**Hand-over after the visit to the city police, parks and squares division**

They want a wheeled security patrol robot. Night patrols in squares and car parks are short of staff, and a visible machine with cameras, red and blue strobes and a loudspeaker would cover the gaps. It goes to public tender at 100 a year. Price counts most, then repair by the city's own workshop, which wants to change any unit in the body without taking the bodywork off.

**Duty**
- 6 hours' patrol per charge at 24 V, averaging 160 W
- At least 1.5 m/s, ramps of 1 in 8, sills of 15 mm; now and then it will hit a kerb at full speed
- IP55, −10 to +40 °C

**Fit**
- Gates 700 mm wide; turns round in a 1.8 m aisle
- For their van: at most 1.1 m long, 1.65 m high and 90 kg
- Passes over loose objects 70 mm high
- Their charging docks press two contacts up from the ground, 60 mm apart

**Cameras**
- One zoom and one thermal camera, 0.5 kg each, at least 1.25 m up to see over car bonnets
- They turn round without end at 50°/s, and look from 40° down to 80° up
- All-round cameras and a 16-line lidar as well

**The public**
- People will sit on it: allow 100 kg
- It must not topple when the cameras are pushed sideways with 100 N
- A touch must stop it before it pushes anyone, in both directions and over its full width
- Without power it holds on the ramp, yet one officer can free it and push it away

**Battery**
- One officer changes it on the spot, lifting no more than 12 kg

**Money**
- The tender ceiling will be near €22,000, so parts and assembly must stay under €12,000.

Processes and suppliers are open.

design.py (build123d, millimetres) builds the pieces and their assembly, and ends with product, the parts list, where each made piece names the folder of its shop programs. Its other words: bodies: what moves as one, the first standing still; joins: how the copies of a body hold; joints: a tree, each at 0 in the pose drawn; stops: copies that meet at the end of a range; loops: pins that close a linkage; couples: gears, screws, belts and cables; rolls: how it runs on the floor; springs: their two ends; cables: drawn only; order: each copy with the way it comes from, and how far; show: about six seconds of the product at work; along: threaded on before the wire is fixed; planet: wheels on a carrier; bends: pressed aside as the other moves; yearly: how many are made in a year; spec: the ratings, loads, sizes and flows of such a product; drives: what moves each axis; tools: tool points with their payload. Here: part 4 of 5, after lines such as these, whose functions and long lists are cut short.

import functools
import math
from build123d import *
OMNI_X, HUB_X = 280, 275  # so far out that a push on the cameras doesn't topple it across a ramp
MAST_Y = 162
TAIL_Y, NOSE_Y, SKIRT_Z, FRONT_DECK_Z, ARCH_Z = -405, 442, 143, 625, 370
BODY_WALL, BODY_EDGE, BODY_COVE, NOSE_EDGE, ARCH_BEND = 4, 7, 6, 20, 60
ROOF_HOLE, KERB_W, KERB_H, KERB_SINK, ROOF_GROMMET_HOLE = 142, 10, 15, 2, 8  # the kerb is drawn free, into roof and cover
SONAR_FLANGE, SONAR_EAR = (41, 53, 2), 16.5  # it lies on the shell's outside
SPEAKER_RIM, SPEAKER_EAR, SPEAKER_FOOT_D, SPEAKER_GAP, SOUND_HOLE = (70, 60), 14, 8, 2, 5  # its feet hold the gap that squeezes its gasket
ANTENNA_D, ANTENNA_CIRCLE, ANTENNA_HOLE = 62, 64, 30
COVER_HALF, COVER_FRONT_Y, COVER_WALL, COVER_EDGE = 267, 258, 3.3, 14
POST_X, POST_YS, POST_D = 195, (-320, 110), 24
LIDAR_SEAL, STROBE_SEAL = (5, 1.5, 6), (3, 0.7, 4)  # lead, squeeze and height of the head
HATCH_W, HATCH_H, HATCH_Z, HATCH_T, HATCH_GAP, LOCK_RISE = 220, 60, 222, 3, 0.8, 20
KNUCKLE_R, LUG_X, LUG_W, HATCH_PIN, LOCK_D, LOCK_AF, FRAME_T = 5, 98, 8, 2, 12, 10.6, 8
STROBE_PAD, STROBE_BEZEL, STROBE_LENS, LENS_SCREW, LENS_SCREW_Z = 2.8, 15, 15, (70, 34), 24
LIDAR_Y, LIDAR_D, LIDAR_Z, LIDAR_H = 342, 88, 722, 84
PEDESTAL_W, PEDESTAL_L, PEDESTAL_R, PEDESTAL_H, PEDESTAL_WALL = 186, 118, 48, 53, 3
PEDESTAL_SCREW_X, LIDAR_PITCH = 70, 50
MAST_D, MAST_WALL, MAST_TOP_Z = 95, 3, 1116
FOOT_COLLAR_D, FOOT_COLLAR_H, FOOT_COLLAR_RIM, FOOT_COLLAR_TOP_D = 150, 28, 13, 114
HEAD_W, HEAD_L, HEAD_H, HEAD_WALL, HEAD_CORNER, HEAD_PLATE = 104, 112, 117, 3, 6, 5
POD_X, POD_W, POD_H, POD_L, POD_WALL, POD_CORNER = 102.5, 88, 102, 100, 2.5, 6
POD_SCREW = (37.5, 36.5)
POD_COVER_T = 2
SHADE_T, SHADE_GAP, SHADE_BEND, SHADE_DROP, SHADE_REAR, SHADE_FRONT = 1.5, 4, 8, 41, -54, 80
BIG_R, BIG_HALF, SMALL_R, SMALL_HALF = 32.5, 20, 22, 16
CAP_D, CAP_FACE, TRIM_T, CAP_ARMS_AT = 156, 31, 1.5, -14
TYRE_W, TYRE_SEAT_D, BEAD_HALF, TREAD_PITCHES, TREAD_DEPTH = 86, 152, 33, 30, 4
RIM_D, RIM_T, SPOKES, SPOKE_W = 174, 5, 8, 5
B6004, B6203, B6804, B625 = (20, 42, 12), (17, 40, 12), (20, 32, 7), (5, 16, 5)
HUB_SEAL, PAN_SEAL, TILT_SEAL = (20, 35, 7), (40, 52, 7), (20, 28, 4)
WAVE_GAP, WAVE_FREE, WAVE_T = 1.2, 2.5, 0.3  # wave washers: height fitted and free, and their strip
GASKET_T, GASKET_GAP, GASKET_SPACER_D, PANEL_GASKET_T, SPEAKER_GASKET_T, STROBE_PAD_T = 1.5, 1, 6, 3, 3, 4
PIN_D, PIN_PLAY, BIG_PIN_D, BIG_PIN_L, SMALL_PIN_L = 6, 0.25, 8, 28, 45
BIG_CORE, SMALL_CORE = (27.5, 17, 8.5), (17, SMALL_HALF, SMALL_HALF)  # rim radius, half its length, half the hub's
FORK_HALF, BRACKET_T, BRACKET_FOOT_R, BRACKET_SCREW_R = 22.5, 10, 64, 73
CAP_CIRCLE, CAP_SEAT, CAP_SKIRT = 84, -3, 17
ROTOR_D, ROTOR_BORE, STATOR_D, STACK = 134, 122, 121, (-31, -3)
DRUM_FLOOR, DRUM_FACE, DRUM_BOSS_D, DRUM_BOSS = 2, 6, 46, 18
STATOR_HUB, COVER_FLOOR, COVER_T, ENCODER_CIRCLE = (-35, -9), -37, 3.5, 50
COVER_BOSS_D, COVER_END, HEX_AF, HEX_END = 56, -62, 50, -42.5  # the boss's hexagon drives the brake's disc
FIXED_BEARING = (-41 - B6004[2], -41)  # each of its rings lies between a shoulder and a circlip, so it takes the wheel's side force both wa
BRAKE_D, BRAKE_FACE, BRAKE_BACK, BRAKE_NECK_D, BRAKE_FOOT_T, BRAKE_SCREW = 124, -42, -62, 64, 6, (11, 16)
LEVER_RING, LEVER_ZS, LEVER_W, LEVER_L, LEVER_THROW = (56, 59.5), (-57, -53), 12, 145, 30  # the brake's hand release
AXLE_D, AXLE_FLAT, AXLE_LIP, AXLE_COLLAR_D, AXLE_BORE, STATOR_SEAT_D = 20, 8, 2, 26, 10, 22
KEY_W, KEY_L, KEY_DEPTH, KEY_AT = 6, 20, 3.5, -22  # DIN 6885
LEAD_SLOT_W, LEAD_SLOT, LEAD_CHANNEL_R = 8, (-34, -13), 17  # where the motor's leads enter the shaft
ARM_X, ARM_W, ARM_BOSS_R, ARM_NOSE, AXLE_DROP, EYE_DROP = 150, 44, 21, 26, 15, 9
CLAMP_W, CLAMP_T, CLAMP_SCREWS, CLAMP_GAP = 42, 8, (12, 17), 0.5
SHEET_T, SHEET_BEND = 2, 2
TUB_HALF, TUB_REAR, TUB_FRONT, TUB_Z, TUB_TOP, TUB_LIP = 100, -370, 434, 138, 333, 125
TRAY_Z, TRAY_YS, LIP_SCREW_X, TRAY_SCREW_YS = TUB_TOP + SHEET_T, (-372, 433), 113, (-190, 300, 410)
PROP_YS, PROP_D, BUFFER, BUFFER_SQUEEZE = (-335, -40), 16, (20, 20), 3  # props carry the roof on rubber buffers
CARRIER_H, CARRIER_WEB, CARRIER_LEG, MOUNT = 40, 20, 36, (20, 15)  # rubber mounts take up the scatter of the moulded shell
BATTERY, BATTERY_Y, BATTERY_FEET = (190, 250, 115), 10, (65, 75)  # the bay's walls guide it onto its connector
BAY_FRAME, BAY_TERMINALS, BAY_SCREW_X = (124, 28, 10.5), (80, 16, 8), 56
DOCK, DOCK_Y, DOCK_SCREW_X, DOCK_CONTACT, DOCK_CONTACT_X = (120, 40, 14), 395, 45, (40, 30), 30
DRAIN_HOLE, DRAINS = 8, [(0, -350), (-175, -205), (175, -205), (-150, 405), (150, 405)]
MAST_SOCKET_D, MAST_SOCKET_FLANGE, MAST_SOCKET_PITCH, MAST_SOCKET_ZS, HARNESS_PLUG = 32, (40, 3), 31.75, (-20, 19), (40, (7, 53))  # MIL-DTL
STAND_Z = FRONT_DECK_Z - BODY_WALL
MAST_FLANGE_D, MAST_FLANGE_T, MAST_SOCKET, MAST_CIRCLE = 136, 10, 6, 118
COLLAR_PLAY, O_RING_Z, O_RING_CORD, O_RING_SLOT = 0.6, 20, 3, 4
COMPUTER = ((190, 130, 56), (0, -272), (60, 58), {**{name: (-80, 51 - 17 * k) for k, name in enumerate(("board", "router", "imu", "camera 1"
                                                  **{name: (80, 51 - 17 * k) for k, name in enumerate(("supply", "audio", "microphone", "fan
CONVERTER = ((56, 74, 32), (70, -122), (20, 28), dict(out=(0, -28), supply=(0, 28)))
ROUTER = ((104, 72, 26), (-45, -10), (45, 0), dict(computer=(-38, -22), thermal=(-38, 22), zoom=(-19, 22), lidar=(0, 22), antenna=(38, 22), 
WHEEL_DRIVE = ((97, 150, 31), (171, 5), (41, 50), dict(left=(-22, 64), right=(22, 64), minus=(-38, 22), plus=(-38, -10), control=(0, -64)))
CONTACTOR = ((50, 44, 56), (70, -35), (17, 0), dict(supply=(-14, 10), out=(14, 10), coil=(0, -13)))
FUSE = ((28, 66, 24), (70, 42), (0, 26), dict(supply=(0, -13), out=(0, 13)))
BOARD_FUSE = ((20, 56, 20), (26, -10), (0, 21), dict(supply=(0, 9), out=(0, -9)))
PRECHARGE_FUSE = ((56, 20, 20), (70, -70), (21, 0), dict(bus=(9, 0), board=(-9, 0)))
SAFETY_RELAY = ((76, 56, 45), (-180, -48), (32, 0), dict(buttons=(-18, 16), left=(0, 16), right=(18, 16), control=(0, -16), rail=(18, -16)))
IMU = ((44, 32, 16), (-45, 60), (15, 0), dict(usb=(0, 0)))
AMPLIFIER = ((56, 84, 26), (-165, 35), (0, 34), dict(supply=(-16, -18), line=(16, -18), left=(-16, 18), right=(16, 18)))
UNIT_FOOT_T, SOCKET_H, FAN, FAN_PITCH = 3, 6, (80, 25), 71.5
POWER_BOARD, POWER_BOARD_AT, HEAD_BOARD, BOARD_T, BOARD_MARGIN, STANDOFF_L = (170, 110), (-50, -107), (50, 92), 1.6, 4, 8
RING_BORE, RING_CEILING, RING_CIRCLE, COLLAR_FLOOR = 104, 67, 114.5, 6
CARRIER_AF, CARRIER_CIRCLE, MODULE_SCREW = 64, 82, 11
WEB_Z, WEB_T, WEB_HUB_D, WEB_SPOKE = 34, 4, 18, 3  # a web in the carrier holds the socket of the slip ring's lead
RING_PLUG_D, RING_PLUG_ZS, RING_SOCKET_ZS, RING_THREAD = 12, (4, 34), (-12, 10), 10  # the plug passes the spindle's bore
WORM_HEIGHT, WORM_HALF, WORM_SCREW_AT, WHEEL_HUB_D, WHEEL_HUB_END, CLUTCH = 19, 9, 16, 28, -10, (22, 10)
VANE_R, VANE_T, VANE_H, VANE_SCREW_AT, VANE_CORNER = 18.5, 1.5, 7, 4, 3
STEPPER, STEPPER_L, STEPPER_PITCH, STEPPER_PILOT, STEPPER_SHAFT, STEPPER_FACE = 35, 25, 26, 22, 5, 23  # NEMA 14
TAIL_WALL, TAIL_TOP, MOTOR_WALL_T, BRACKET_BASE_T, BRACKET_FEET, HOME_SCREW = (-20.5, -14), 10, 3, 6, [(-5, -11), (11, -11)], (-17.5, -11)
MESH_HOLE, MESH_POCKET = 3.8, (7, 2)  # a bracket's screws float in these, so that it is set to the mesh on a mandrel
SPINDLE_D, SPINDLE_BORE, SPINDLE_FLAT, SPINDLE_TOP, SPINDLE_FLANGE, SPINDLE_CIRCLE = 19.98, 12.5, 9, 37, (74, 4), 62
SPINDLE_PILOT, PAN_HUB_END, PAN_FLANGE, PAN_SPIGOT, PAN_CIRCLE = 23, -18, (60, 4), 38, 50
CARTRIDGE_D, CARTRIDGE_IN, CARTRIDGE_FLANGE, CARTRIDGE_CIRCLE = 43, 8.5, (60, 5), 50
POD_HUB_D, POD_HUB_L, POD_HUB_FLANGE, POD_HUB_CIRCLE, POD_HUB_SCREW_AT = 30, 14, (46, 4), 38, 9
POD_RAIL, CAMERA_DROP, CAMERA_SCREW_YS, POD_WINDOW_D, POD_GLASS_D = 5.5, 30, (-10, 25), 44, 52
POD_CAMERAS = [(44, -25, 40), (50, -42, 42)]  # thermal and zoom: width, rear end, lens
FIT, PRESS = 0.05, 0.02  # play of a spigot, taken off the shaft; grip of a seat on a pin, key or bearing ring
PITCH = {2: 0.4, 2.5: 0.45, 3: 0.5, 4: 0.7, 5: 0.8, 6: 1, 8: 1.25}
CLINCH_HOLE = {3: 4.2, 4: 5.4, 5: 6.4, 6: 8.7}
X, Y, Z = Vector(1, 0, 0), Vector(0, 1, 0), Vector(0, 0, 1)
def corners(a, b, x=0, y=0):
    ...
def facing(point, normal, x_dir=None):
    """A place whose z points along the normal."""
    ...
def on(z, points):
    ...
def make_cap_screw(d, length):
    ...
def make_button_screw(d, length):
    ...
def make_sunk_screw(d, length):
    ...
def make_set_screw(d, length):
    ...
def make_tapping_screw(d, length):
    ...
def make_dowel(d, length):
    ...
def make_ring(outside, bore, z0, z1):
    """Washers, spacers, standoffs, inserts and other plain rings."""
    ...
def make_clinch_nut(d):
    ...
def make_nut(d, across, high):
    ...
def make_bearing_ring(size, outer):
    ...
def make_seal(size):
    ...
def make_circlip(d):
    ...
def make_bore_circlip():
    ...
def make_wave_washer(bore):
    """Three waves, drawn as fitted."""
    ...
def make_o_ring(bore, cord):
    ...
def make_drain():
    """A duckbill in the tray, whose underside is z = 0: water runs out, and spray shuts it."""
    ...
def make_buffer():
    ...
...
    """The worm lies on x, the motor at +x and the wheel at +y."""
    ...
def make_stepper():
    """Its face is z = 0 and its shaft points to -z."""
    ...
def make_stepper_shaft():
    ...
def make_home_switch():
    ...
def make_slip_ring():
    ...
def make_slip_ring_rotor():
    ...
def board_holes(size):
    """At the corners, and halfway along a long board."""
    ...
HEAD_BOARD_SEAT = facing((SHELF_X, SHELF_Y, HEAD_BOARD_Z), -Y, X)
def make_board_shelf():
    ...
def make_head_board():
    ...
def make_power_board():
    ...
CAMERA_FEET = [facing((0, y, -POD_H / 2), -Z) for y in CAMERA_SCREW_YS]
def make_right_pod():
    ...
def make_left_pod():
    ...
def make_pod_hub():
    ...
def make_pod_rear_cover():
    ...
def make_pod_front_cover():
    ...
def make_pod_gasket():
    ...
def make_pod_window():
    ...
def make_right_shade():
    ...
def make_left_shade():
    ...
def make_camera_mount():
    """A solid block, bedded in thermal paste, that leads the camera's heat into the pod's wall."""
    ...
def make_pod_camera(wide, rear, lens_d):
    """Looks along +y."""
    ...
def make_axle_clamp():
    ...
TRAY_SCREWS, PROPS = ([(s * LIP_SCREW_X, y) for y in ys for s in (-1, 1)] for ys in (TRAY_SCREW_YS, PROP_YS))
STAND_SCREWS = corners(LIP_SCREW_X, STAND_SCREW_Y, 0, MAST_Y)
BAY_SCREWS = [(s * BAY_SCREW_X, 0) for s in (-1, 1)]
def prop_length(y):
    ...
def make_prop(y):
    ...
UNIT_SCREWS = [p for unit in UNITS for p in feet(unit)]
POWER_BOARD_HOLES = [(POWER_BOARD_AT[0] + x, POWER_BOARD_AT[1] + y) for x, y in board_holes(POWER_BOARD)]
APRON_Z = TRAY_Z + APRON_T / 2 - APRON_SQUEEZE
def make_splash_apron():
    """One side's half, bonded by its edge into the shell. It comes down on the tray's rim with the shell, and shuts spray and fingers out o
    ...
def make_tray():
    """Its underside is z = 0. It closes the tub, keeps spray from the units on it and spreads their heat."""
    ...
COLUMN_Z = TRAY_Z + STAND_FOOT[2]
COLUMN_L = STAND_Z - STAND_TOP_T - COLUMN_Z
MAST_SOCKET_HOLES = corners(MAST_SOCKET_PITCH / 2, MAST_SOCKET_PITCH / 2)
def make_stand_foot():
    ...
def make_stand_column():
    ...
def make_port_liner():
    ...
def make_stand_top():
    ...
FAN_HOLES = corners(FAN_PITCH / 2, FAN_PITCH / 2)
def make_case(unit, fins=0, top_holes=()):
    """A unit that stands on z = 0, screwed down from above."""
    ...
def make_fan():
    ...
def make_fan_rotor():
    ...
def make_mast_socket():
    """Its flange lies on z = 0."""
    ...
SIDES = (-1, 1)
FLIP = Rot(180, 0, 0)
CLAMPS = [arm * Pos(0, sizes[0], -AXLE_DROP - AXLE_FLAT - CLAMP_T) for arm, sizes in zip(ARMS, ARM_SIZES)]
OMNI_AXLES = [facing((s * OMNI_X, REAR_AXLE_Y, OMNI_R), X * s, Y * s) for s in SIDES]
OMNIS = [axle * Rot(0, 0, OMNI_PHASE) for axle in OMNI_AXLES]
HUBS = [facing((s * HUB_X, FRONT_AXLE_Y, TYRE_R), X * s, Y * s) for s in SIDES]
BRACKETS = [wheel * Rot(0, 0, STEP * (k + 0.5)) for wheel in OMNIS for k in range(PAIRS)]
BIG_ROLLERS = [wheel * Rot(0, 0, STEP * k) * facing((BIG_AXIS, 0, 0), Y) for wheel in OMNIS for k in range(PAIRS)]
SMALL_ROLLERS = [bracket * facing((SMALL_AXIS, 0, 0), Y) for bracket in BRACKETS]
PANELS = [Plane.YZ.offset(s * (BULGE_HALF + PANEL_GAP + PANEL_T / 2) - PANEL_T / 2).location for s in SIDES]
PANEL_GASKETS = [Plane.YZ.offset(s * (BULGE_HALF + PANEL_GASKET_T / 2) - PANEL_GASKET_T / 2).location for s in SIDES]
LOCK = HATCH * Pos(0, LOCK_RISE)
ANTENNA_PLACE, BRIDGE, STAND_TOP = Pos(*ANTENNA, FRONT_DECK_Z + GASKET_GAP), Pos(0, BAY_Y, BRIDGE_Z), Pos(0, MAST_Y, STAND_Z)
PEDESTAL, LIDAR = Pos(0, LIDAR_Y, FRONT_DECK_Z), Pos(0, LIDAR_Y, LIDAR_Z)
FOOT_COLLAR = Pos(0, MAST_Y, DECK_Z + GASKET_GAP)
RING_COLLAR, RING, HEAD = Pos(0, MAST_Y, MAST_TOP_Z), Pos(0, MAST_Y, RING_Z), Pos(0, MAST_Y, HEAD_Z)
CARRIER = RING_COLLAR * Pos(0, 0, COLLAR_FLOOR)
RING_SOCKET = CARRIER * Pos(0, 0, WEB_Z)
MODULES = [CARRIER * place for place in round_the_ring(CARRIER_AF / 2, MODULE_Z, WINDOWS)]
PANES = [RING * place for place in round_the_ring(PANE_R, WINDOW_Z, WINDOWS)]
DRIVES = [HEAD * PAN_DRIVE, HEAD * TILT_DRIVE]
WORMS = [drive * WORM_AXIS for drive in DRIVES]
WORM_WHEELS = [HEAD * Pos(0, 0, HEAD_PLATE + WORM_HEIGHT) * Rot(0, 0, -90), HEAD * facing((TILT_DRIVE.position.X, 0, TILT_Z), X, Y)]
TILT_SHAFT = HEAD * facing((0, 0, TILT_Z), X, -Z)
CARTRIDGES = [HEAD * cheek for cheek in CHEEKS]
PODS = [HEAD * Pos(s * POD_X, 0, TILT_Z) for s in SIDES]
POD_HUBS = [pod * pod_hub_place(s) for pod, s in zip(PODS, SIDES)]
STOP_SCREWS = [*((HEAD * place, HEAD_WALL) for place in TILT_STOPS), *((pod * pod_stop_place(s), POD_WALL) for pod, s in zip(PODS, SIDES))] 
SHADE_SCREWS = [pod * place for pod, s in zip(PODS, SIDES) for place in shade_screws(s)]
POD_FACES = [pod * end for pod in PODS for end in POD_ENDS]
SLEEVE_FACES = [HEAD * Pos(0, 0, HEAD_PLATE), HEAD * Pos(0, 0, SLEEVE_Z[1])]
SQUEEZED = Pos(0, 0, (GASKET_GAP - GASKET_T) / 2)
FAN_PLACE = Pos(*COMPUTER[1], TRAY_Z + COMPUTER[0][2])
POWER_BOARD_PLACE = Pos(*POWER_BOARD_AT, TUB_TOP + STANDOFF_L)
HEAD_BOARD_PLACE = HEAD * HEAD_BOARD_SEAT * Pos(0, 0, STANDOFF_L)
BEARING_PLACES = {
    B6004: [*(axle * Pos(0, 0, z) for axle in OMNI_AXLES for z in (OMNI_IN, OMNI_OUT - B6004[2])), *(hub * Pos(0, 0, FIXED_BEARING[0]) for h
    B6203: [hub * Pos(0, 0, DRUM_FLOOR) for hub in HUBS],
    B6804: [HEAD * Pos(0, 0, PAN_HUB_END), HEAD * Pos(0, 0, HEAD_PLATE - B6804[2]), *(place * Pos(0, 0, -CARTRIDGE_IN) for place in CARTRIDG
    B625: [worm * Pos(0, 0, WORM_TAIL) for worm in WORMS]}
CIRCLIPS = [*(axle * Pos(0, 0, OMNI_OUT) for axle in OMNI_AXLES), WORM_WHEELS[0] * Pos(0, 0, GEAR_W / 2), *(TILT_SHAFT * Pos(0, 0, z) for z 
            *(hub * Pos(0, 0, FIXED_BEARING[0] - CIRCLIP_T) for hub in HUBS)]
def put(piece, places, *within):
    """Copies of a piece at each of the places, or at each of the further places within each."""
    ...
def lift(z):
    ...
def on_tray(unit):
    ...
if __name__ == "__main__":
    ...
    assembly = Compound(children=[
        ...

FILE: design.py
        *put(make_axle_clamp(), CLAMPS),  # Axle clamp
        *put(make_cap_screw(6, 20), CLAMPS, *(Pos(*p) * FLIP for p in corners(*CLAMP_SCREWS))),  # Clamp screw

        *put(make_stub_axle(), OMNI_AXLES),  # Stub axle
        *put(make_omni_hub(), OMNIS),  # Omni hub
        *put(make_roller_bracket(), BRACKETS),  # Roller bracket
        *put(make_cap_screw(5, 16), OMNIS, *on(BRACKET_T / 2, BRACKET_SCREWS)),  # Bracket screw
        *put(make_core(BIG_CORE, BIG_PIN_D), BIG_ROLLERS),  # Large roller core
        *put(make_tread(BIG_R, BIG_HALF, BIG_CORE), BIG_ROLLERS),  # Large roller tread
        *put(make_large_roller_pin(), BIG_ROLLERS),  # Large roller pin
        *put(make_core(SMALL_CORE, PIN_D), SMALL_ROLLERS),  # Small roller core
        *put(make_tread(SMALL_R, SMALL_HALF, SMALL_CORE), SMALL_ROLLERS),  # Small roller tread
        *put(make_dowel(PIN_D, SMALL_PIN_L), SMALL_ROLLERS, lift(-SMALL_PIN_L / 2)),  # Small roller pin
        *put(make_omni_cap(), OMNIS),  # Omni cap
        *put(make_cap_screw(4, 16), OMNIS, *on(CAP_SEAT + 8, CAP_SCREWS)),  # Cap screw
        *put(make_cap_trim(), OMNI_AXLES, lift(CAP_FACE) * Rot(0, 0, CAP_ARMS_AT)),  # Cap trim
        *put(make_bearing_ring(B6004, False), BEARING_PLACES[B6004]),  # Wheel bearing inner
        *put(make_bearing_ring(B6004, True), BEARING_PLACES[B6004]),  # Wheel bearing outer
        *put(make_circlip(AXLE_D), CIRCLIPS),  # Circlip

        *put(make_motor_shaft(), HUBS),  # Motor shaft
        *put(make_key(), HUBS, facing((0, STATOR_SEAT_D / 2 - KEY_DEPTH, KEY_AT), Y, X)),  # Key
        *put(make_ring(AXLE_BORE, AXLE_BORE - 0.8, ARM_OUT - HUB_X - ARM_W - AXLE_LIP, LEAD_SLOT[0] - 7), HUBS),  # Cable sleeve
        *put(make_brake_coil(), HUBS),  # Brake coil
        *put(make_brake_disc(), HUBS),  # Brake disc
        *put(make_brake_lever(), HUBS, Rot(0, 0, -LEVER_THROW / 2)),  # Brake lever
        *put(make_release_switch(), HUBS, Rot(0, 0, -LEVER_THROW / 2)),  # Release switch
        *put(make_cap_screw(6, 16), HUBS, *on(BRAKE_FOOT + BRAKE_FOOT_T, BRAKE_HOLES)),  # Brake screw
        *put(make_stator(), HUBS),  # Hub motor stator
        *put(make_circlip(STATOR_SEAT_D), HUBS, lift(STATOR_HUB[1])),  # Stator circlip
        *put(make_encoder_head(), HUBS),  # Encoder head
        *put(make_cap_screw(3, 8), HUBS, *on(DRUM_FLOOR - 8, ENCODER_HOLES)),  # Encoder screw
        *put(make_motor_cover(), HUBS),  # Motor cover
        *put(make_bore_circlip(), HUBS, lift(FIXED_BEARING[1])),  # Bore circlip
        *put(make_seal(HUB_SEAL), HUBS, lift(COVER_END)),  # Motor seal
        *put(make_wave_washer(B6203[0]), HUBS, lift(DRUM_FLOOR - WAVE_GAP)),  # Hub wave washer
        *put(make_drum(), HUBS),  # Motor drum
        *put(make_ring(ROTOR_D - 0.04, ROTOR_BORE, STACK[0] + 0.5, STACK[1]), HUBS),  # Hub motor rotor
        *put(make_ring(56, 42, DRUM_FLOOR - 3, DRUM_FLOOR), HUBS),  # Encoder ring
        *put(make_bearing_ring(B6203, False), BEARING_PLACES[B6203]),  # Drum bearing inner
        *put(make_bearing_ring(B6203, True), BEARING_PLACES[B6203]),  # Drum bearing outer
        *put(make_tyre(), HUBS),  # Tyre
        *put(make_spoke_face(), HUBS),  # Spoke face
        *put(make_cap_screw(4, 55), HUBS, *(p * FLIP for p in on(-BEAD_HALF - RIM_T, DRUM_HOLES))),  # Drum screw

        lift(TUB_TOP) * make_tray(),  # Tray-1
        *put(make_button_screw(5, 8), on(TRAY_Z, TRAY_SCREWS)),  # Tray screw
        *put(make_drain(), on(TUB_TOP, DRAINS)),  # Tray drain
        *put(make_prop(PROP_YS[0]), on(TRAY_Z + prop_length(PROP_YS[0]) / 2, PROPS[:2])),  # Rear prop
        *put(make_prop(PROP_YS[1]), on(TRAY_Z + prop_length(PROP_YS[1]) / 2, PROPS[2:])),  # Front prop
        *put(make_set_screw(5, 16), on(TRAY_Z + 9, PROPS)),  # Prop stud
        *put(make_buffer(), [Pos(x, y, TRAY_Z + prop_length(y)) for x, y in PROPS]),  # Roof buffer
        *put(make_splash_apron(), [lift(APRON_Z) * Rot(0, 90 - 90 * s, 0) for s in SIDES]),  # Splash apron
        on_tray(COMPUTER) * make_case(COMPUTER, 17, FAN_HOLES),  # Computer-1
        on_tray(CONVERTER) * make_case(CONVERTER, 6),  # Converter-1
        on_tray(ROUTER) * make_case(ROUTER),  # Router-1
        on_tray(WHEEL_DRIVE) * make_case(WHEEL_DRIVE, 8),  # Wheel drive-1
        on_tray(CONTACTOR) * make_case(CONTACTOR),  # Contactor-1
        on_tray(FUSE) * make_case(FUSE),  # Main fuse-1
        on_tray(BOARD_FUSE) * make_case(BOARD_FUSE),  # Board fuse-1
        on_tray(PRECHARGE_FUSE) * make_case(PRECHARGE_FUSE),  # Precharge fuse-1
        on_tray(SAFETY_RELAY) * make_case(SAFETY_RELAY),  # Safety relay-1
        on_tray(IMU) * make_case(IMU),  # Inertial unit-1
        on_tray(AMPLIFIER) * make_case(AMPLIFIER),  # Amplifier-1
        *put(make_clinch_nut(4), on(TUB_TOP, UNIT_SCREWS), FLIP),  # Clinch nut M4
        *put(make_button_screw(4, 8), on(TRAY_Z + UNIT_FOOT_T, UNIT_SCREWS)),  # Unit screw
        FAN_PLACE * make_fan(),  # Fan-1
        FAN_PLACE * make_fan_rotor(),  # Fan rotor-1
        *put(make_cap_screw(4, 30), [FAN_PLACE], *on(FAN[1], FAN_HOLES)),  # Fan screw
        *put(make_ring(CLINCH_HOLE[3], 3, 0, STANDOFF_L), [*on(TUB_TOP, POWER_BOARD_HOLES), *(HEAD * HEAD_BOARD_SEAT * Pos(*p) for p in board_holes(HEAD_BOARD))]),  # Standoff
        POWER_BOARD_PLACE * make_power_board(),  # Power board-1
        HEAD_BOARD_PLACE * make_head_board(),  # Head board-1
        *put(make_cap_screw(3, 6), [place * Pos(x, y, BOARD_T) for place, size in ((POWER_BOARD_PLACE, POWER_BOARD), (HEAD_BOARD_PLACE, HEAD_BOARD)) for x, y in board_holes(size)]),  # Board screw
        Pos(0, MAST_Y, TRAY_Z) * make_stand_foot(),  # Stand foot-1
        Pos(0, MAST_Y, COLUMN_Z) * make_stand_column(),  # Stand column-1
        Pos(0, MAST_Y, COLUMN_Z + COLUMN_L) * make_stand_top(),  # Stand top-1
        Pos(0, MAST_Y, COLUMN_Z) * make_port_liner(),  # Port liner-1
        *put(make_cap_screw(6, 20), on(COLUMN_Z, STAND_SCREWS)),  # Stand screw
        STAND_TOP * make_mast_socket(),  # Mast socket-1
        *put(make_cap_screw(3, 10), [STAND_TOP], *on(MAST_SOCKET_FLANGE[1], MAST_SOCKET_HOLES)),  # Mast socket screw

        make_body(),  # Body shell-1
        *put(make_button_screw(5, 10), BODY_SCREWS),  # Body screw
        Pos(0, MAST_Y, FRONT_DECK_Z - KERB_SINK) * make_roof_kerb(),  # Roof kerb-1
        *put(make_lead_seal(ROOF_GROMMET_HOLE, *STROBE_SEAL), ROOF_GROMMETS),  # Roof grommet
        make_top_cover(),  # Top cover-1
        DECK_PLATE_PLACE * make_deck_plate(),  # Deck plate-1
        *put(make_deck_foot(PROP_YS[0]), DECK_FEET[:2]),  # Rear deck foot

        *put(make_deck_foot(PROP_YS[1]), DECK_FEET[2:]),  # Front deck foot
        *put(make_post(POST_YS[0]), POSTS[:2]),  # Rear post
        *put(make_post(POST_YS[1]), POSTS[2:]),  # Front post
        *put(make_ring(6, 5, -8, 0), POSTS, lift(MOUNT[1]) * FLIP),  # Post insert
        *put(make_button_screw(5, 10), POSTS, lift(-BODY_WALL) * FLIP),  # Post screw
        *put(make_side_panel(), PANELS),  # Side panel
        *put(make_panel_stud(), STUD_PLACES),  # Panel stud
        *put(make_stud_socket(), STUD_PLACES),  # Stud socket
        *put(make_panel_gasket(), PANEL_GASKETS),  # Panel gasket
        HATCH * make_hatch(),  # Hatch-1
        HATCH * make_hatch_frame(),  # Hatch frame-1
        *put(make_dowel(HATCH_PIN, 24), [HATCH * facing((s * (LUG_X - 12), *HINGE), X * s) for s in SIDES]),  # Hatch pin
        LOCK * make_lock_barrel(),  # Lock barrel-1
        LOCK * make_lock_plug(),  # Lock plug-1
        LOCK * lift(-HATCH_T) * FLIP * make_nut(LOCK_D, 14, 3),  # Lock nut-1
        LOCK * lift(CAM_FACE - SHEET_T) * make_lock_cam(),  # Lock cam-1
        LOCK * lift(CAM_FACE - SHEET_T) * FLIP * make_button_screw(4, 6),  # Lock screw-1
        *put(make_sonar(), SONARS),  # Ultrasonic sensor
        *put(make_tapping_screw(2.2, 9.5), SONARS, *on(SONAR_FLANGE[2], SONAR_EARS)),  # Sensor screw
        *put(make_speaker(), SPEAKERS, lift(-BODY_WALL - SPEAKER_GAP)),  # Speaker
        *put(make_speaker_gasket(), SPEAKERS, lift(-BODY_WALL - SPEAKER_GAP)),  # Speaker gasket
        *put(make_button_screw(4, 12), SPEAKER_SCREWS),  # Speaker screw
        ANTENNA_PLACE * make_antenna(),  # Antenna-1
        ANTENNA_PLACE * make_antenna_ring(),  # Antenna ring-1
        ANTENNA_PLACE * lift(-GASKET_T) * make_antenna_gasket(),  # Antenna gasket-1
        *put(make_tapping_screw(2.2, 9.5), [ANTENNA_PLACE], *on(1.5, ANTENNA_EARS)),  # Antenna screw
        *put(make_strobe_pad(), STROBES, lift(STROBE_PAD - STROBE_PAD_T)),  # Strobe pad
        STROBES[0] * lift(STROBE_PAD) * make_strobe_base(),  # Red strobe-1
        STROBES[0] * lift(STROBE_PAD) * make_strobe_lens(),  # Red strobe lens-1
        STROBES[1] * lift(STROBE_PAD) * make_strobe_base(),  # Blue strobe-1
        STROBES[1] * lift(STROBE_PAD) * make_strobe_lens(),  # Blue strobe lens-1
        *put(make_button_screw(3, 20), STROBES, *on(STROBE_PAD + LENS_SCREW_Z, corners(*LENS_SCREW))),  # Lens screw
        *put(make_button_screw(4, 12), STROBE_SCREWS, lift(-COVER_WALL) * FLIP),  # Strobe screw
        PEDESTAL * make_lead_seal(ANTENNA_HOLE, *LIDAR_SEAL),  # Lead seal-1
        PEDESTAL * make_pedestal(),  # Lidar pedestal-1
        *put(make_cap_screw(5, 16), on(FRONT_DECK_Z + 6, PEDESTAL_SCREWS)),  # Pedestal screw
        *put(make_blanking_plug(), on(FRONT_DECK_Z + PEDESTAL_H, PEDESTAL_SCREWS)),  # Blanking plug
        LIDAR * make_lidar(),  # Lidar-1
        LIDAR * make_lidar_top(),  # Lidar top-1
        *put(make_cap_screw(4, 10), [LIDAR], *(p * FLIP for p in on(-4, corners(LIDAR_PITCH / 2, LIDAR_PITCH / 2)))),  # Lidar screw
        LIDAR * lift(LIDAR_H) * make_lidar_cap(),  # Lidar cap-1

        STAND_TOP * make_plug(*HARNESS_PLUG, MAST_SOCKET_D, MAST_SOCKET_ZS[1]),  # Harness plug-1
        STAND_TOP * make_mast_flange(),  # Mast flange-1
        Pos(0, MAST_Y, MAST_TUBE_Z) * make_mast_tube(),  # Mast tube-1
        RING_COLLAR * make_mast_plug(),  # Mast plug-1
        *put(make_cap_screw(6, 18), [Pos(0, MAST_Y, STAND_Z + MAST_FLANGE_T)], *on(0, MAST_BOLTS)),  # Mast screw
        FOOT_COLLAR * lift(-GASKET_T) * make_collar_gasket(),  # Collar gasket-1
        FOOT_COLLAR * make_foot_collar(),  # Foot collar-1
        FOOT_COLLAR * lift(O_RING_Z) * make_o_ring(MAST_D - 0.4, O_RING_CORD),  # Collar O-ring-1
        *put(make_set_screw(5, 12), [FOOT_COLLAR * place for place in COLLAR_SCREWS], lift(12 + (MAST_D - FOOT_COLLAR_D) / 2)),  # Collar set screw
        RING_COLLAR * make_ring_collar(),  # Ring collar-1
        *put(make_cap_screw(5, 16), [CARRIER], *on(0, PLUG_HOLES)),  # Collar screw
        CARRIER * make_camera_carrier(),  # Camera carrier-1
        *put(make_cap_screw(4, 8), [CARRIER], *on(4, CARRIER_HOLES)),  # Carrier screw
        RING_SOCKET * make_ring_socket(),  # Head socket-1
        RING_SOCKET * lift(-WEB_T) * FLIP * make_nut(RING_PLUG_D, 14, 3),  # Head socket nut-1
        RING_SOCKET * make_plug(RING_PLUG_D, RING_PLUG_ZS, RING_THREAD, RING_SOCKET_ZS[1]),  # Head plug-1
        *put(make_ring_module(14, 18), MODULES[0::2]),  # Ring camera
        *put(make_ring_module(16, 14), MODULES[1::2]),  # Ring lamp
        *put(make_tapping_screw(2.2, 6.5), MODULES, *(Pos(0, s * MODULE_SCREW, BOARD_T) for s in SIDES)),  # Module screw
        RING * make_ring_housing(),  # Ring housing-1
        *put(make_ring_pane(), PANES[0::2]),  # Camera window
        *put(make_ring_pane(), PANES[1::2]),  # Lamp window
        *put(make_cap_screw(4, 25), [RING_COLLAR], *(p * FLIP for p in on(5, RING_HOLES))),  # Ring screw
        RING * lift(PAN_SEAL_Z) * make_seal(PAN_SEAL),  # Pan seal-1
        HEAD * make_pan_spindle(),  # Pan spindle-1
        *put(make_cap_screw(4, 12), [RING], *(p * FLIP for p in on(RING_CEILING - SPINDLE_FLANGE[1], SPINDLE_HOLES))),  # Spindle screw
        HEAD * lift(SPINDLE_TOP) * make_slip_ring(),  # Slip ring-1
        HEAD * lift(SPINDLE_TOP) * make_slip_ring_rotor(),  # Slip ring rotor-1

        HEAD * make_pan_hub(),  # Pan hub-1
        *put(make_bearing_ring(B6804, False), BEARING_PLACES[B6804]),  # Head bearing inner
        *put(make_bearing_ring(B6804, True), BEARING_PLACES[B6804]),  # Head bearing outer
        *put(make_bearing_spacer(), [HEAD], lift(PAN_HUB_END + B6804[2]), lift(HEAD_PLATE)),  # Bearing spacer
        HEAD * make_head_base(),  # Head base-1
        *put(make_sunk_screw(3, 8), [HEAD], *on(HEAD_PLATE, PAN_HOLES)),  # Pan hub screw
        HEAD * make_board_shelf(),  # Board shelf-1
        *put(make_cap_screw(3, 6), [HEAD], *on(HEAD_PLATE + SHEET_T, SHELF_HOLES)),  # Shelf screw
        *put(make_worm_bracket(), DRIVES),  # Worm bracket
        *put(make_button_screw(3, 8), [HEAD * p for p in PAN_FEET], lift(-MESH_POCKET[1])),  # Pan drive screw
        *put(make_button_screw(3, 8), [HEAD], *TILT_FEET),  # Tilt drive screw
        *put(make_stepper(), WORMS, lift(STEPPER_FACE)),  # Stepper motor
        *put(make_stepper_shaft(), WORMS, lift(STEPPER_FACE)),  # Stepper shaft
        *put(make_cap_screw(3, 6), WORMS, *(p * FLIP for p in on(STEPPER_FACE - MOTOR_WALL_T, MOTOR_SCREWS))),  # Stepper screw
        *put(make_worm(), WORMS),  # Worm
        *put(make_set_screw(3, 3), WORMS, facing((STEPPER_SHAFT, 0, WORM_SCREW_AT), X)),  # Worm set screw
        *put(make_bearing_ring(B625, False), BEARING_PLACES[B625]),  # Worm bearing inner
        *put(make_bearing_ring(B625, True), BEARING_PLACES[B625]),  # Worm bearing outer
        *put(make_worm_wheel(), WORM_WHEELS),  # Worm wheel
        *put(make_ring(CLUTCH[0] + 2 * PRESS, SPINDLE_D - 2 * PRESS, 0, CLUTCH[1]), WORM_WHEELS, lift(WHEEL_HUB_END)),  # Tolerance ring
        *put(make_home_vane(), WORM_WHEELS, lift(VANE_Z)),  # Home vane
        *put(make_set_screw(3, 4), WORM_WHEELS, facing((0, SPINDLE_FLAT + 4, VANE_Z + VANE_SCREW_AT), Y)),  # Vane set screw
        *put(make_home_switch(), DRIVES, Pos(*HOME_SCREW, TAIL_TOP)),  # Home switch
        *put(make_cap_screw(3, 8), DRIVES, Pos(*HOME_SCREW, TAIL_TOP + 4)),  # Switch screw
        HEAD * make_head_sleeve(),  # Head sleeve-1
        *put(make_head_gasket(), SLEEVE_FACES, SQUEEZED),  # Head gasket
        HEAD * lift(HEAD_H - HEAD_PLATE) * make_head_lid(),  # Head lid-1
        *put(make_sunk_screw(3, 12), [HEAD], *(p * FLIP for p in on(0, HEAD_PORTS)), *on(HEAD_H, HEAD_PORTS)),  # Sleeve screw
        *put(make_cartridge(), CARTRIDGES),  # Bearing cartridge
        *put(make_seal(TILT_SEAL), CARTRIDGES, lift(CARTRIDGE_FLANGE[1] - TILT_SEAL[2])),  # Tilt seal
        *put(make_sunk_screw(3, 8), CARTRIDGES, *on(CARTRIDGE_FLANGE[1], CARTRIDGE_HOLES)),  # Cartridge screw
        TILT_SHAFT * make_tilt_shaft(),  # Tilt shaft-1
        TILT_SHAFT * lift(TILT_CLIP_X - WAVE_GAP) * make_wave_washer(B6804[0]),  # Tilt wave washer-1
        *put(make_cap_screw(5, 8), [place for place, _ in STOP_SCREWS]),  # Stop screw
        *put(make_nut(5, 8, 4.7), [place * lift(-wall) * FLIP for place, wall in STOP_SCREWS]),  # Stop nut
        PODS[0] * make_left_pod(),  # Left pod-1
        PODS[1] * make_right_pod(),  # Right pod-1
        *put(make_pod_hub(), POD_HUBS),  # Pod hub
        *put(make_sunk_screw(3, 6), POD_HUBS, *(p * FLIP for p in on(-POD_WALL, POD_HUB_HOLES))),  # Pod hub screw
        *put(make_set_screw(4, 6), POD_HUBS, facing((SPINDLE_FLAT + 6, 0, POD_HUB_SCREW_AT), X)),  # Pod set screw
        *put(make_camera_mount(), PODS, lift(POD_WALL - POD_H / 2)),  # Camera mount
        PODS[0] * make_pod_camera(*POD_CAMERAS[0]),  # Thermal camera-1
        PODS[1] * make_pod_camera(*POD_CAMERAS[1]),  # Zoom camera-1
        *put(make_sunk_screw(3, 25), PODS, *CAMERA_FEET),  # Camera screw
        *put(make_pod_gasket(), POD_FACES, SQUEEZED),  # Pod gasket
        *put(make_ring(GASKET_SPACER_D, 3.2, 0, GASKET_GAP), [*(face * Pos(*p) for face in POD_FACES for p in corners(*POD_SCREW)), *(face * Pos(*p) for face in SLEEVE_FACES for p in HEAD_PORTS)]),  # Gasket spacer
        *put(make_pod_rear_cover(), POD_FACES[0::2], lift(GASKET_GAP)),  # Pod rear cover
        *put(make_pod_front_cover(), POD_FACES[1::2], lift(GASKET_GAP)),  # Pod front cover
        POD_FACES[1] * lift(GASKET_GAP) * make_pod_window(),  # Thermal window-1
        POD_FACES[3] * lift(GASKET_GAP) * make_pod_window(),  # Zoom window-1
        *put(make_button_screw(3, 10), POD_FACES, *on(GASKET_GAP + POD_COVER_T, corners(*POD_SCREW))),  # Pod screw
        PODS[0] * make_left_shade(),  # Left shade-1
        PODS[1] * make_right_shade(),  # Right shade-1
        *put(make_ring(6, 3.2, 0, SHADE_GAP), SHADE_SCREWS),  # Shade spacer
        *put(make_button_screw(3, 12), SHADE_SCREWS, lift(SHADE_GAP + SHADE_T)),  # Shade screw
    ])


# ---------------------------------------------------------------- the product
def made(folder, material, finish, **words):
    return {"folder": folder, "material": material, "finish": finish, **words}


def bought(name, finish=None, material=None, grams=None, **words):
    return {key: value for key, value in dict(bought=name, finish=finish, material=material, grams=grams, **words).items() if value is not None}


def thread(d, start, end, pitch=None, male=False):
    return {"male": male, "d": d, "pitch": pitch or PITCH[d], "from": list(start), "to": list(end)}


def tapped(d, points, z0, z1):
    return [thread(d, (x, y, z0), (x, y, z1)) for x, y in points]


def case(name, finish, grams, threads=None):
    return bought(name, finish, "plastic" if "plastic" in finish else "aluminium", grams, threads=threads)


def panel_unit(name, finish, grams):
    return bought(name, finish, "plastic" if "plastic" in finish else "stainless steel 304", grams, threads=[thread(22, (0, 0, 0), (0, 0, -14), 1, True)])


def screw(size):
    """Machine screws come with a dry lock on the thread, which also seals it."""
    return bought(size + " with thread lock" * (" M" in size), "stainless steel", "stainless steel 304")


AL, AL_SHEET, AL_TUBE, STEEL, STAINLESS = "aluminium 6061-T6", "aluminium 5052-H32", "aluminium 6063-T6", "mild steel S235", "stainless steel 303"
TOUGH_STEEL = "alloy steel 34CrNiMo6"  # bought quenched and tempered, yield 900 MPa
WHITE, GREY, BLUE, BLACK = "#eef0ec paint", "#d9dcd8 paint", "#1c3a8c paint", "#1b1b1d paint"
ANODISED = "#1f2022 anodised"
DAMPER = "coil-over damper 125 mm between eyes at mid stroke, 18 mm stroke, 22 N/mm, adjustable preload, with bump rubber"
BRAKE = "spring-applied brake 124 x 20 on a 41 neck, with floating disc, latching hand release and its two-contact switch, 24 V 22 W, 30 N m, IP55"
SLIP_RING = "capsule slip ring 12.5, 18 ways 2 A with two Ethernet links"
MOTOR_NAME = "frameless outer-rotor motor 134 x 28, 30 poles, 24 V 250 W, 14 N m, with Hall sensors"
STEPPER_NAME = "stepper motor NEMA 14 x 25, 1.8 deg, 0.8 A, 0.13 N m"
LIDAR_NAME, ANTENNA_NAME, DOCK_NAME = "lidar 16 lines 12 V 9 W", "flush GNSS and 4G antenna", "dock contact block 30 A"
RED_STROBE, BLUE_STROBE = (f"surface-mounted strobe, {colour} LEDs, 24 V 10 W" for colour in ("red", "blue"))
STROBE_THREADS = tapped(4, STROBE_FEET, -STROBE_PAD, 12 - STROBE_PAD) + tapped(3, corners(*LENS_SCREW), STROBE_BEZEL - 3, 2.5)
CAMERA_THREADS = tapped(3, [(0, y) for y in CAMERA_SCREW_YS], -CAMERA_DROP, 6 - CAMERA_DROP)

PIECES = {
    "Rear tub floor": made("rear_tub_floor", STEEL, BLACK),
    "Front tub floor": made("front_tub_floor", STEEL, BLACK),
    "Left tub side": made("left_tub_side", STEEL, BLACK),
    "Right tub side": made("right_tub_side", STEEL, BLACK),
    "Body carrier": made("body_carrier", STEEL, BLACK),
    "Belly plate": made("belly_plate", STEEL, BLACK),
    "Connector bridge": made("connector_bridge", STEEL, BLACK),
    "Tow lug": made("tow_lug", STEEL, BLACK),
    "Strap lug": made("strap_lug", STEEL, BLACK),
    "Bumper beam": made("bumper_beam", AL, BLACK),
    "Bumper stay": made("bumper_stay", AL, ANODISED),
    "Pivot shaft": made("pivot_shaft", TOUGH_STEEL, "zinc steel"),
    "Pivot boss": made("pivot_boss", "structural steel S355", BLACK),
    "Damper bar": made("damper_bar", "structural steel S355", BLACK),
    "Swing arm": made("swing_arm", AL, ANODISED),
    "Front swing arm": made("front_swing_arm", AL, ANODISED),
    "Axle clamp": made("axle_clamp", "structural steel S355", "zinc steel"),
    "Stub axle": made("stub_axle", TOUGH_STEEL, "zinc steel"),
    "Omni hub": made("omni_hub", AL, ANODISED),
    "Roller bracket": made("roller_bracket", AL, ANODISED),
    "Large roller core": made("large_roller_core", "PA6", "black plastic"),
    "Large roller tread": made("large_roller_tread", "rubber NR", "#4b4d4e rubber"),
    "Large roller pin": made("large_roller_pin", STAINLESS, "stainless steel"),
    "Small roller core": made("small_roller_core", "PA6", "black plastic"),
    "Small roller tread": made("small_roller_tread", "rubber NR", "#4b4d4e rubber"),
    "Omni cap": made("omni_cap", "PA12", BLACK),
    "Cap trim": made("cap_trim", AL_SHEET, "aluminium"),
    "Motor shaft": made("motor_shaft", TOUGH_STEEL, "zinc steel"),
    "Motor cover": made("motor_cover", AL, ANODISED),
    "Motor drum": made("motor_drum", AL, ANODISED),
    "Spoke face": made("spoke_face", AL, "aluminium", inside=BLACK),
    "Tray": made("tray", AL_SHEET, "aluminium"),
    "Rear prop": made("rear_prop", AL, "aluminium"),
    "Front prop": made("front_prop", AL, "aluminium"),
    "Splash apron": made("splash_apron", "foam", "black foam"),
    "Power board": made("power_board", "FR4", "green"),
    "Head board": made("head_board", "FR4", "green"),
    "Stand foot": made("stand_foot", AL, "aluminium"),
    "Stand column": made("stand_column", AL, "aluminium"),
    "Stand top": made("stand_top", AL, "aluminium"),
    "Body shell": made("body_shell", "PA6", WHITE),
    "Top cover": made("top_cover", "ABS", WHITE),
    "Deck plate": made("deck_plate", AL, "aluminium"),
    "Rear deck foot": made("rear_deck_foot", "PA12", "white plastic"),
    "Front deck foot": made("front_deck_foot", "PA12", "white plastic"),
    "Rear post": made("rear_post", "PA12", "white plastic"),
    "Front post": made("front_post", "PA12", "white plastic"),
    "Side panel": made("side_panel", "ABS", WHITE),
    "Panel gasket": made("panel_gasket", "foam", "black foam"),
    "Speaker gasket": made("speaker_gasket", "foam", "black foam"),
    "Antenna gasket": made("antenna_gasket", "foam", "black foam"),
    "Hatch": made("hatch", "PA12", "#eeeee4 paint"),
    "Hatch frame": made("hatch_frame", "PA12", "#55585a plastic"),
    "Lock cam": made("lock_cam", STEEL, "zinc steel"),
    "Strobe pad": made("strobe_pad", "foam", "black foam"),
    "Lidar pedestal": made("lidar_pedestal", "PA12", WHITE),
    "Lidar cap": made("lidar_cap", "PA12", WHITE),
    "Mast flange": made("mast_flange", AL, WHITE),
    "Mast tube": made("mast_tube", AL, WHITE),
    "Mast plug": made("mast_plug", AL, WHITE),
    "Collar gasket": made("collar_gasket", "foam", "black foam"),
    "Foot collar": made("foot_collar", AL, BLUE),
    "Ring collar": made("ring_collar", AL, BLUE),
    "Camera carrier": made("camera_carrier", "PA12", "black plastic"),
    "Ring housing": made("ring_housing", AL, WHITE),
    "Camera window": made("ring_pane", "acrylic", "#16181c plastic"),
    "Lamp window": made("ring_pane", "acrylic", "#f0202a plastic"),
    "Pan spindle": made("pan_spindle", AL, "aluminium"),
    "Pan hub": made("pan_hub", AL, "aluminium"),
    "Bearing spacer": made("bearing_spacer", AL, "aluminium"),
    "Head base": made("head_base", AL, GREY),
    "Board shelf": made("board_shelf", AL_SHEET, "aluminium"),
    "Worm bracket": made("worm_bracket", AL, "aluminium"),
    "Worm": made("worm", "steel C45", "steel"),
    "Worm wheel": made("worm_wheel", "phosphor bronze", "bronze"),
    "Home vane": made("home_vane", AL, ANODISED),
    "Head sleeve": made("head_sleeve", AL_TUBE, GREY),
    "Head gasket": made("head_gasket", "foam", "#c4c7c4 rubber"),
    "Head lid": made("head_lid", AL, GREY),
    "Bearing cartridge": made("bearing_cartridge", AL, "aluminium"),
    "Tilt shaft": made("tilt_shaft", STAINLESS, "stainless steel"),
    "Left pod": made("left_pod", AL_TUBE, GREY),
    "Right pod": made("right_pod", AL_TUBE, GREY),
    "Pod hub": made("pod_hub", AL, "aluminium"),
    "Camera mount": made("camera_mount", AL, "aluminium"),
    "Pod gasket": made("pod_gasket", "foam", "#c4c7c4 rubber"),
    "Pod rear cover": made("pod_rear_cover", AL_SHEET, GREY),
    "Pod front cover": made("pod_front_cover", AL_SHEET, GREY),
    "Left shade": made("left_shade", AL_SHEET, GREY),
    "Right shade": made("right_shade", AL_SHEET, GREY),

    "Battery": bought("lithium-ion battery pack 24 V 60 Ah of 84 cells in a sealed case, with protection board, thermistor, CAN and two fused one-way charge ports in one blind-mate socket", "#24458c paint", "aluminium", 9500, threads=tapped(6, corners(*BATTERY_FEET), 0, 12)),
    "Bay connector": bought("floating blind-mate connector, 6 ways 80 A and 4 for signals", "black plastic", "plastic", 110, threads=tapped(4, BAY_SCREWS, 0, 1 - BAY_FRAME[2])),
    "Mast socket": bought("flange socket MIL-DTL-38999, shell 21, 41 ways", "nickel", "aluminium", 50, threads=[thread(MAST_SOCKET_D, (0, 0, MAST_SOCKET_ZS[1]), (0, 0, MAST_SOCKET_FLANGE[1]), 2.5, True)]),
    "Harness plug": bought("plug MIL-DTL-38999, shell 21, 41 ways", "nickel", "aluminium", 70, threads=[thread(MAST_SOCKET_D, (0, 0, HARNESS_PLUG[1][0]), (0, 0, MAST_SOCKET_ZS[1] + 1), 2.5)]),
    "Head socket": bought("miniature circular socket for a 12 hole, 20 ways", "nickel", "brass", 9,
                          threads=[thread(RING_PLUG_D, (0, 0, 0), (0, 0, RING_SOCKET_ZS[0]), 1, True), thread(RING_THREAD, (0, 0, RING_SOCKET_ZS[1]), (0, 0, RING_PLUG_ZS[0]), 0.5, True)]),
    "Head plug": bought("miniature circular plug 12, 20 ways", "nickel", "brass", 11, threads=[thread(RING_THREAD, (0, 0, RING_PLUG_ZS[0]), (0, 0, RING_SOCKET_ZS[1] + 1), 0.5)]),
    "Computer": case("fanless computer 12 V 45 W", BLACK, 1500, tapped(4, FAN_HOLES, COMPUTER[0][2], COMPUTER[0][2] - 8)),
    "Converter": case("DC converter 24 V to 12 V 120 W", "aluminium", 250),
    "Router": case("4G and Wi-Fi router with PoE switch and GNSS receiver 12 V 6 W", "#55585a paint", 280),
    "Wheel drive": case("dual servo drive 24 V, 2 x 15 A, 30 A peak, CAN, with two-channel safe torque off and direction limit inputs", BLACK, 430),
    "Contactor": case("contactor 100 A, coil 24 V 3 W", "black plastic", 190),
    "Main fuse": case("fuse holder with 60 A fuse", "black plastic", 50),
    "Board fuse": case("fuse holder with 15 A blade fuse", "black plastic", 20),
    "Precharge fuse": case("fuse holder with 1 A blade fuse", "black plastic", 20),
    "Safety relay": case("two-channel safety relay 24 V 2 W with cross-fault detection and monitored reset, three outputs 6 A", "#e2b714 plastic", 160),
    "Inertial unit": case("inertial unit, USB", "#c0281e paint", 40),
    "Amplifier": case("class D amplifier 12 V, 2 x 10 W", BLACK, 120),
    "Fan": bought("fan 80 x 25 12 V 2 W", "black plastic", "plastic", 60),
    "Fan rotor": bought("fan 80 x 25 12 V 2 W", "black plastic", "plastic", 25),
    "Charging socket": panel_unit("charging socket 22 mm 20 A with a contact that the plug opens", "black plastic", 30),
    "Main switch": bought("battery isolator with removable key 100 A, M8 studs", "#c0281e plastic", "plastic", 130, threads=[thread(22, (0, 0, 10), (0, 0, -SHEET_T), 1, True)]),
    "Stop button": panel_unit("emergency stop button 22 mm, two normally closed contacts", "#d01818 plastic", 45),
    "Power button": panel_unit("metal push button 22 mm IP65", "stainless steel", 30),
    "Microphone": panel_unit("panel microphone 22 mm IP65", "black plastic", 20),
    "Panel nut": bought("panel nut M22 x 1", "chrome", "brass", 6, threads=[thread(22, (0, 0, 0), (0, 0, 4), 1)]),
    "Bumper": bought("foam safety bumper with contact strip on an aluminium back, normally closed", "#1e1f21 plastic", "polyurethane", 550, threads=tapped(6, BEAM_HOLES + BEAM_SCREWS, 0, 12)),

    "Rubber mount": bought("rubber mount 20 x 15, M5 stud and thread", "black rubber", "rubber NR", 14, threads=[thread(5, (0, 0, 0), (0, 0, -7)), thread(5, (0, 0, -MOUNT[1]), (0, 0, -MOUNT[1] - 10), male=True)]),
    "Roof buffer": bought("rubber buffer 20 x 20, M5 stud", "black rubber", "rubber NR", 10, threads=[thread(5, (0, 0, 0), (0, 0, -10), male=True)]),
    "Tow eye": bought("eye bolt M6", "stainless steel", "stainless steel 304", 22, threads=[thread(6, (0, 0, 0), (0, 0, -12), male=True)]),
    "Dock block": bought(DOCK_NAME, "black plastic", "plastic", 80, threads=tapped(5, [(s * DOCK_SCREW_X, 0) for s in SIDES], 0, -9)),
    "Dock contact": bought(DOCK_NAME, "nickel", "copper", 22),
    "Damper body": bought(DAMPER, BLACK, "aluminium", 110),
    "Damper rod": bought(DAMPER, "chrome", "steel", 70),
    "Bump rubber": bought(DAMPER, "black rubber", "rubber NR", 2.5),
    "Coil spring": bought(DAMPER, "#c0281e paint", "spring steel", 70),
    "Pivot bush": bought("flanged plain bush 25 x 28 x 16.5", "#b8a46a plastic", "acetal (POM)", 3.6),
    "Pivot washer": bought("large washer 8.4 x 35 x 2", "stainless steel", "stainless steel 304", 14),
    "Damper washer": bought("washer DIN 9021 M6", "stainless steel", "stainless steel 304", 2.8),
    **{f"{name} wave washer": bought(f"wave washer for a {size[0]} shaft, {WAVE_FREE} high when free", "blackened steel", "spring steel", 0.4, flexible=True) for name, size in (("Hub", B6203), ("Tilt", B6804))},
    "Tolerance ring": bought("tolerance ring 20 x 22 x 10, slips at 5 N m", "stainless steel", "stainless spring steel 301", 1.6),  # its waves are left out
    "Tyre": bought("airless block-tread tyre 290 x 86 for a 152 rim", "#2c2d2f rubber", "rubber NR", 1700),
    "Hub motor stator": bought(MOTOR_NAME, "copper", "steel", 1650, threads=tapped(3, ENCODER_HOLES, STATOR_HUB[1], STATOR_HUB[1] - 8)),
    "Hub motor rotor": bought(MOTOR_NAME, "steel", "steel", 510),
    "Brake coil": bought(BRAKE, "zinc steel", "steel", 1170),
    "Brake disc": bought(BRAKE, "blackened steel", "steel", 170),
    "Brake lever": bought(BRAKE, BLACK, "steel", 100),
    "Release switch": bought(BRAKE, "black plastic", "plastic", 8),
    "Encoder head": bought("magnetic encoder read head, 2500 lines", "black plastic", "plastic", 15),
    "Encoder ring": bought("magnetic encoder ring 56 x 42", "#3a3028 plastic", "ferrite", 15),
    "Key": bought("parallel key DIN 6885 A 6 x 6 x 20", "steel", "steel C45", 5.3),
    "Cable sleeve": bought("silicone cable bush 10 x 0.4", "black rubber", "silicone", 1.1),
    "Motor seal": bought("shaft seal 20 x 35 x 7", "black rubber", "rubber NBR", 8),
    "Pan seal": bought("shaft seal 40 x 52 x 7", "black rubber", "rubber NBR", 12),
    "Tilt seal": bought("shaft seal 20 x 28 x 4", "black rubber", "rubber NBR", 3),
    "Circlip": bought("circlip DIN 471 20", "blackened steel", "spring steel", 1.3, flexible=True),
    "Stator circlip": bought("circlip DIN 471 22", "blackened steel", "spring steel", 1.5, flexible=True),
    "Bore circlip": bought("circlip DIN 472 42", "blackened steel", "spring steel", 5.4, flexible=True),
    "Tray drain": bought("duckbill drain grommet for an 8 hole", "black rubber", "rubber EPDM", 0.4),
    "Grommet": bought("rubber grommet 32", "black rubber", "rubber EPDM", 3),
    "Roof grommet": bought("split cable seal for an 8 hole and a 3 lead", "black rubber", "rubber EPDM", 1),
    "Roof kerb": bought("self-adhesive sponge strip 10 x 15", "black foam", "foam", 12),
    "Lead seal": bought("split cable seal for a 30 hole and a 5 lead", "black rubber", "rubber EPDM", 13),
    "Port liner": bought("edge strip for a 3 wall", "black plastic", "PVC", 1.4),
    "Collar O-ring": bought("ORING 94.6x3", "black rubber", "rubber EPDM"),
    "Blanking plug": bought("silicone blanking plug for a 9.5 hole", "#eef0ec rubber", "silicone", 0.3),
    "Panel stud": bought("ball stud 7.4 with bonding base", "white plastic", "ABS", 0.8),
    "Stud socket": bought("blind floating grommet for a 7.4 ball stud and a 20 hole", "black rubber", "rubber EPDM", 3.5),
    "Lock barrel": bought("cam lock 12", "chrome", "zinc", 8, threads=[thread(LOCK_D, (0, 0, 0), (0, 0, FRAME_BACK + 0.5), 1, True)]),
    "Lock plug": bought("cam lock 12", "#6b6b66 paint", "brass", 6, threads=[thread(4, (0, 0, CAM_FACE - SHEET_T), (0, 0, CAM_FACE + 5.5))]),
    **{name: bought("panel nut M12 x 1", "chrome", "brass", 1.4, threads=[thread(12, (0, 0, 0), (0, 0, 3), 1)]) for name in ("Lock nut", "Head socket nut")},
    "Ultrasonic sensor": bought("ultrasonic sensor with two probes and a sealed flange 5 V 0.1 W IP67", "#e4e6e2 plastic", "plastic", 20),
    "Speaker": bought("waterproof speaker 70 mm 4 ohm 10 W", "black plastic", "plastic", 160, threads=tapped(4, SPEAKER_FEET, SPEAKER_GAP, -6)),
    "Antenna": bought(ANTENNA_NAME, "#e6eaf0 plastic", "plastic", 60),
    "Antenna ring": bought(ANTENNA_NAME, "#55585a paint", "aluminium", 4),
    "Red strobe": bought(RED_STROBE, "chrome", "plastic", 260, threads=STROBE_THREADS),
    "Red strobe lens": bought(RED_STROBE, "#b81c34 plastic", "PC", 90),
    "Blue strobe": bought(BLUE_STROBE, "chrome", "plastic", 260, threads=STROBE_THREADS),
    "Blue strobe lens": bought(BLUE_STROBE, "#174a94 plastic", "PC", 90),
    "Lidar": bought(LIDAR_NAME, "#0c0d10 plastic", "aluminium", 620, threads=tapped(4, corners(LIDAR_PITCH / 2, LIDAR_PITCH / 2), 0, 8)),
    "Lidar top": bought(LIDAR_NAME, "aluminium", "aluminium", 110),
    "Ring camera": bought("wide-angle board camera 5 V 1 W", "black plastic", "plastic", 12),
    "Ring lamp": bought("red LED lamp module 24 V 0.5 W", "#f0202a plastic", "plastic", 6),
    "Slip ring": bought(SLIP_RING, "black plastic", "plastic", 10),
    "Slip ring rotor": bought(SLIP_RING, "brass", "brass", 3),
    "Stepper motor": bought(STEPPER_NAME, BLACK, "steel", 125, threads=tapped(3, STEPPER_HOLES, 0, 4.5)),
    "Stepper shaft": bought(STEPPER_NAME, "steel", "steel", 3.5),
    "Home switch": bought("reflective optical home switch 3.3 V", "black plastic", "plastic", 2),
    "Zoom camera": bought("zoom network camera 24 V 6 W", BLACK, "aluminium", 300, threads=CAMERA_THREADS),
    "Thermal camera": bought("thermal network camera 24 V 3 W", "#55585a paint", "aluminium", 240, threads=CAMERA_THREADS),
    "Zoom window": bought("coated glass window 52 x 2", "clear", "glass", 11),
    "Thermal window": bought("germanium window 52 x 2", "#2a2d33 plastic", "glass", 23),
    "Gasket spacer": bought("spacer 3.2 x 6 x 1", "stainless steel", "stainless steel 304", 0.16),
    "Shade spacer": bought("spacer 3.2 x 6 x 4", "#2a2a2a paint", "aluminium", 0.2),
    **{f"Wheel bearing {part}": bought("sealed ball bearing 6004-2RS", "steel", "steel", grams) for part, grams in (("inner", 22), ("outer", 47))},
    **{f"{name} bearing {part}": bought(f"BEARING {size}") for name, size in (("Drum", 6203), ("Head", 6804), ("Worm", 625)) for part in ("inner", "outer")},
    **{f"Clinch nut M{d}": bought(f"CLINCH M{d}") for d in (4, 5, 6)}, "Standoff": bought("STANDOFF M3x8"), "Post insert": bought("INSERT M5x8"),
    "Strobe screw": bought("ISO7380 M4x12 with nylon patch", "stainless steel", "stainless steel 304"),  # a chemical lock would crack the ABS cover
    "Lens screw": bought("ISO7380 M3x20", "stainless steel", "stainless steel 304"), "Stop nut": bought("ISO4032 M5", "stainless steel", "stainless steel 304"),
    **{name: screw(size) for size, names in {
        "ISO2338 2x24": ["Hatch pin"], "ISO2338 6x45": ["Small roller pin"], "ISO2338 8x40": ["Damper pin"],
        "ISO4762 M3x6": ["Board screw", "Shelf screw", "Stepper screw"], "ISO4762 M3x8": ["Encoder screw", "Switch screw"], "ISO4762 M3x10": ["Mast socket screw"],
        "ISO4762 M4x8": ["Carrier screw"], "ISO4762 M4x10": ["Lidar screw"], "ISO4762 M4x12": ["Spindle screw"], "ISO4762 M4x16": ["Cap screw"], "ISO4762 M4x25": ["Ring screw"],
        "ISO4762 M4x30": ["Fan screw"], "ISO4762 M4x55": ["Drum screw"], "ISO4762 M5x8": ["Stop screw"], "ISO4762 M5x10": ["Dock screw"], "ISO4762 M5x16": ["Bracket screw", "Pedestal screw", "Collar screw"],
        "ISO4762 M6x16": ["Brake screw"], "ISO4762 M6x18": ["Mast screw", "Beam screw"], "ISO4762 M6x20": ["Clamp screw", "Stand screw"], "ISO4762 M6x95": ["Stay screw"],
        "ISO7380 M3x12": ["Shade screw"], "ISO7380 M3x10": ["Pod screw"], "ISO7380 M4x6": ["Lock screw"], "ISO7380 M4x8": ["Unit screw"], "ISO7380 M4x10": ["Bay screw"], "ISO7380 M4x12": ["Speaker screw"],
        "ISO7380 M5x8": ["Tray screw"], "ISO7380 M5x10": ["Body screw", "Post screw"], "ISO7380 M6x10": ["Battery screw", "Belly screw", "Damper screw"],
        "ISO7380 M8x16": ["Pivot screw"], "ISO10642 M3x6": ["Pod hub screw"], "ISO10642 M3x8": ["Pan hub screw", "Cartridge screw"],
        "ISO7380 M3x8": ["Pan drive screw", "Tilt drive screw"], "ISO10642 M3x12": ["Sleeve screw"], "ISO10642 M3x25": ["Camera screw"],
        "ISO4026 M3x3": ["Worm set screw"], "ISO4026 M3x4": ["Vane set screw"], "ISO4026 M4x6": ["Pod set screw"], "ISO4026 M5x6": ["Pivot set screw"], "ISO4026 M5x12": ["Collar set screw"], "ISO4026 M5x16": ["Prop stud"],
        "ISO4032 M6": ["Tow nut"], "TAPPING 2.2x6.5": ["Module screw"], "TAPPING 2.2x9.5": ["Antenna screw", "Sensor screw"]}.items() for name in names},
}


def each(name, *numbers):
    return [f"{name}-{n}" for n in numbers]


def batch(name, count, k=1):
    """The k-th lot of so many copies."""
    return each(name, *range(count * (k - 1) + 1, count * k + 1))


def named(k, *names):
    return [f"{name}-{k}" for name in names]


def bearing(name, k):
    return named(k, f"{name} bearing inner", f"{name} bearing outer")


def xyz(vector):
    return [round(v, 4) + 0.0 for v in Vector(vector)]


def spot(place, *point):
    return xyz((place * Pos(*point or (0, 0, 0))).position)


def way(place, direction=Z):
    return xyz((place * Pos(Vector(direction))).position - place.position)


def hinge(name, parent, place, direction=Z, **words):
    return {"name": name, "type": "hinge", "on": parent, "moves": name, "at": spot(place), "axis": way(place, direction), **words}


HANDS, CORNERS = ("left", "right"), ("rear left", "rear right", "front left", "front right")
ROLLERS = [(f"{size} roller {k}", f"{size.title()} roller", k, place) for size, places in (("large", BIG_ROLLERS), ("small", SMALL_ROLLERS)) for k, place in enumerate(places, 1)]
HATCH_OPEN, LOCK_TURN = 94, 90
ARM_COPIES = [*batch("Swing arm", 2), *batch("Front swing arm", 2)]
TRAY_POSTS, SHELF_POSTS = range(1, 7), range(7, 11)  # the numbers of the two boards' standoffs and screws

BODIES, JOINTS, LOOPS, SPRINGS, STOPS = {"frame": ["Left tub side-1"]}, [], [], [], []
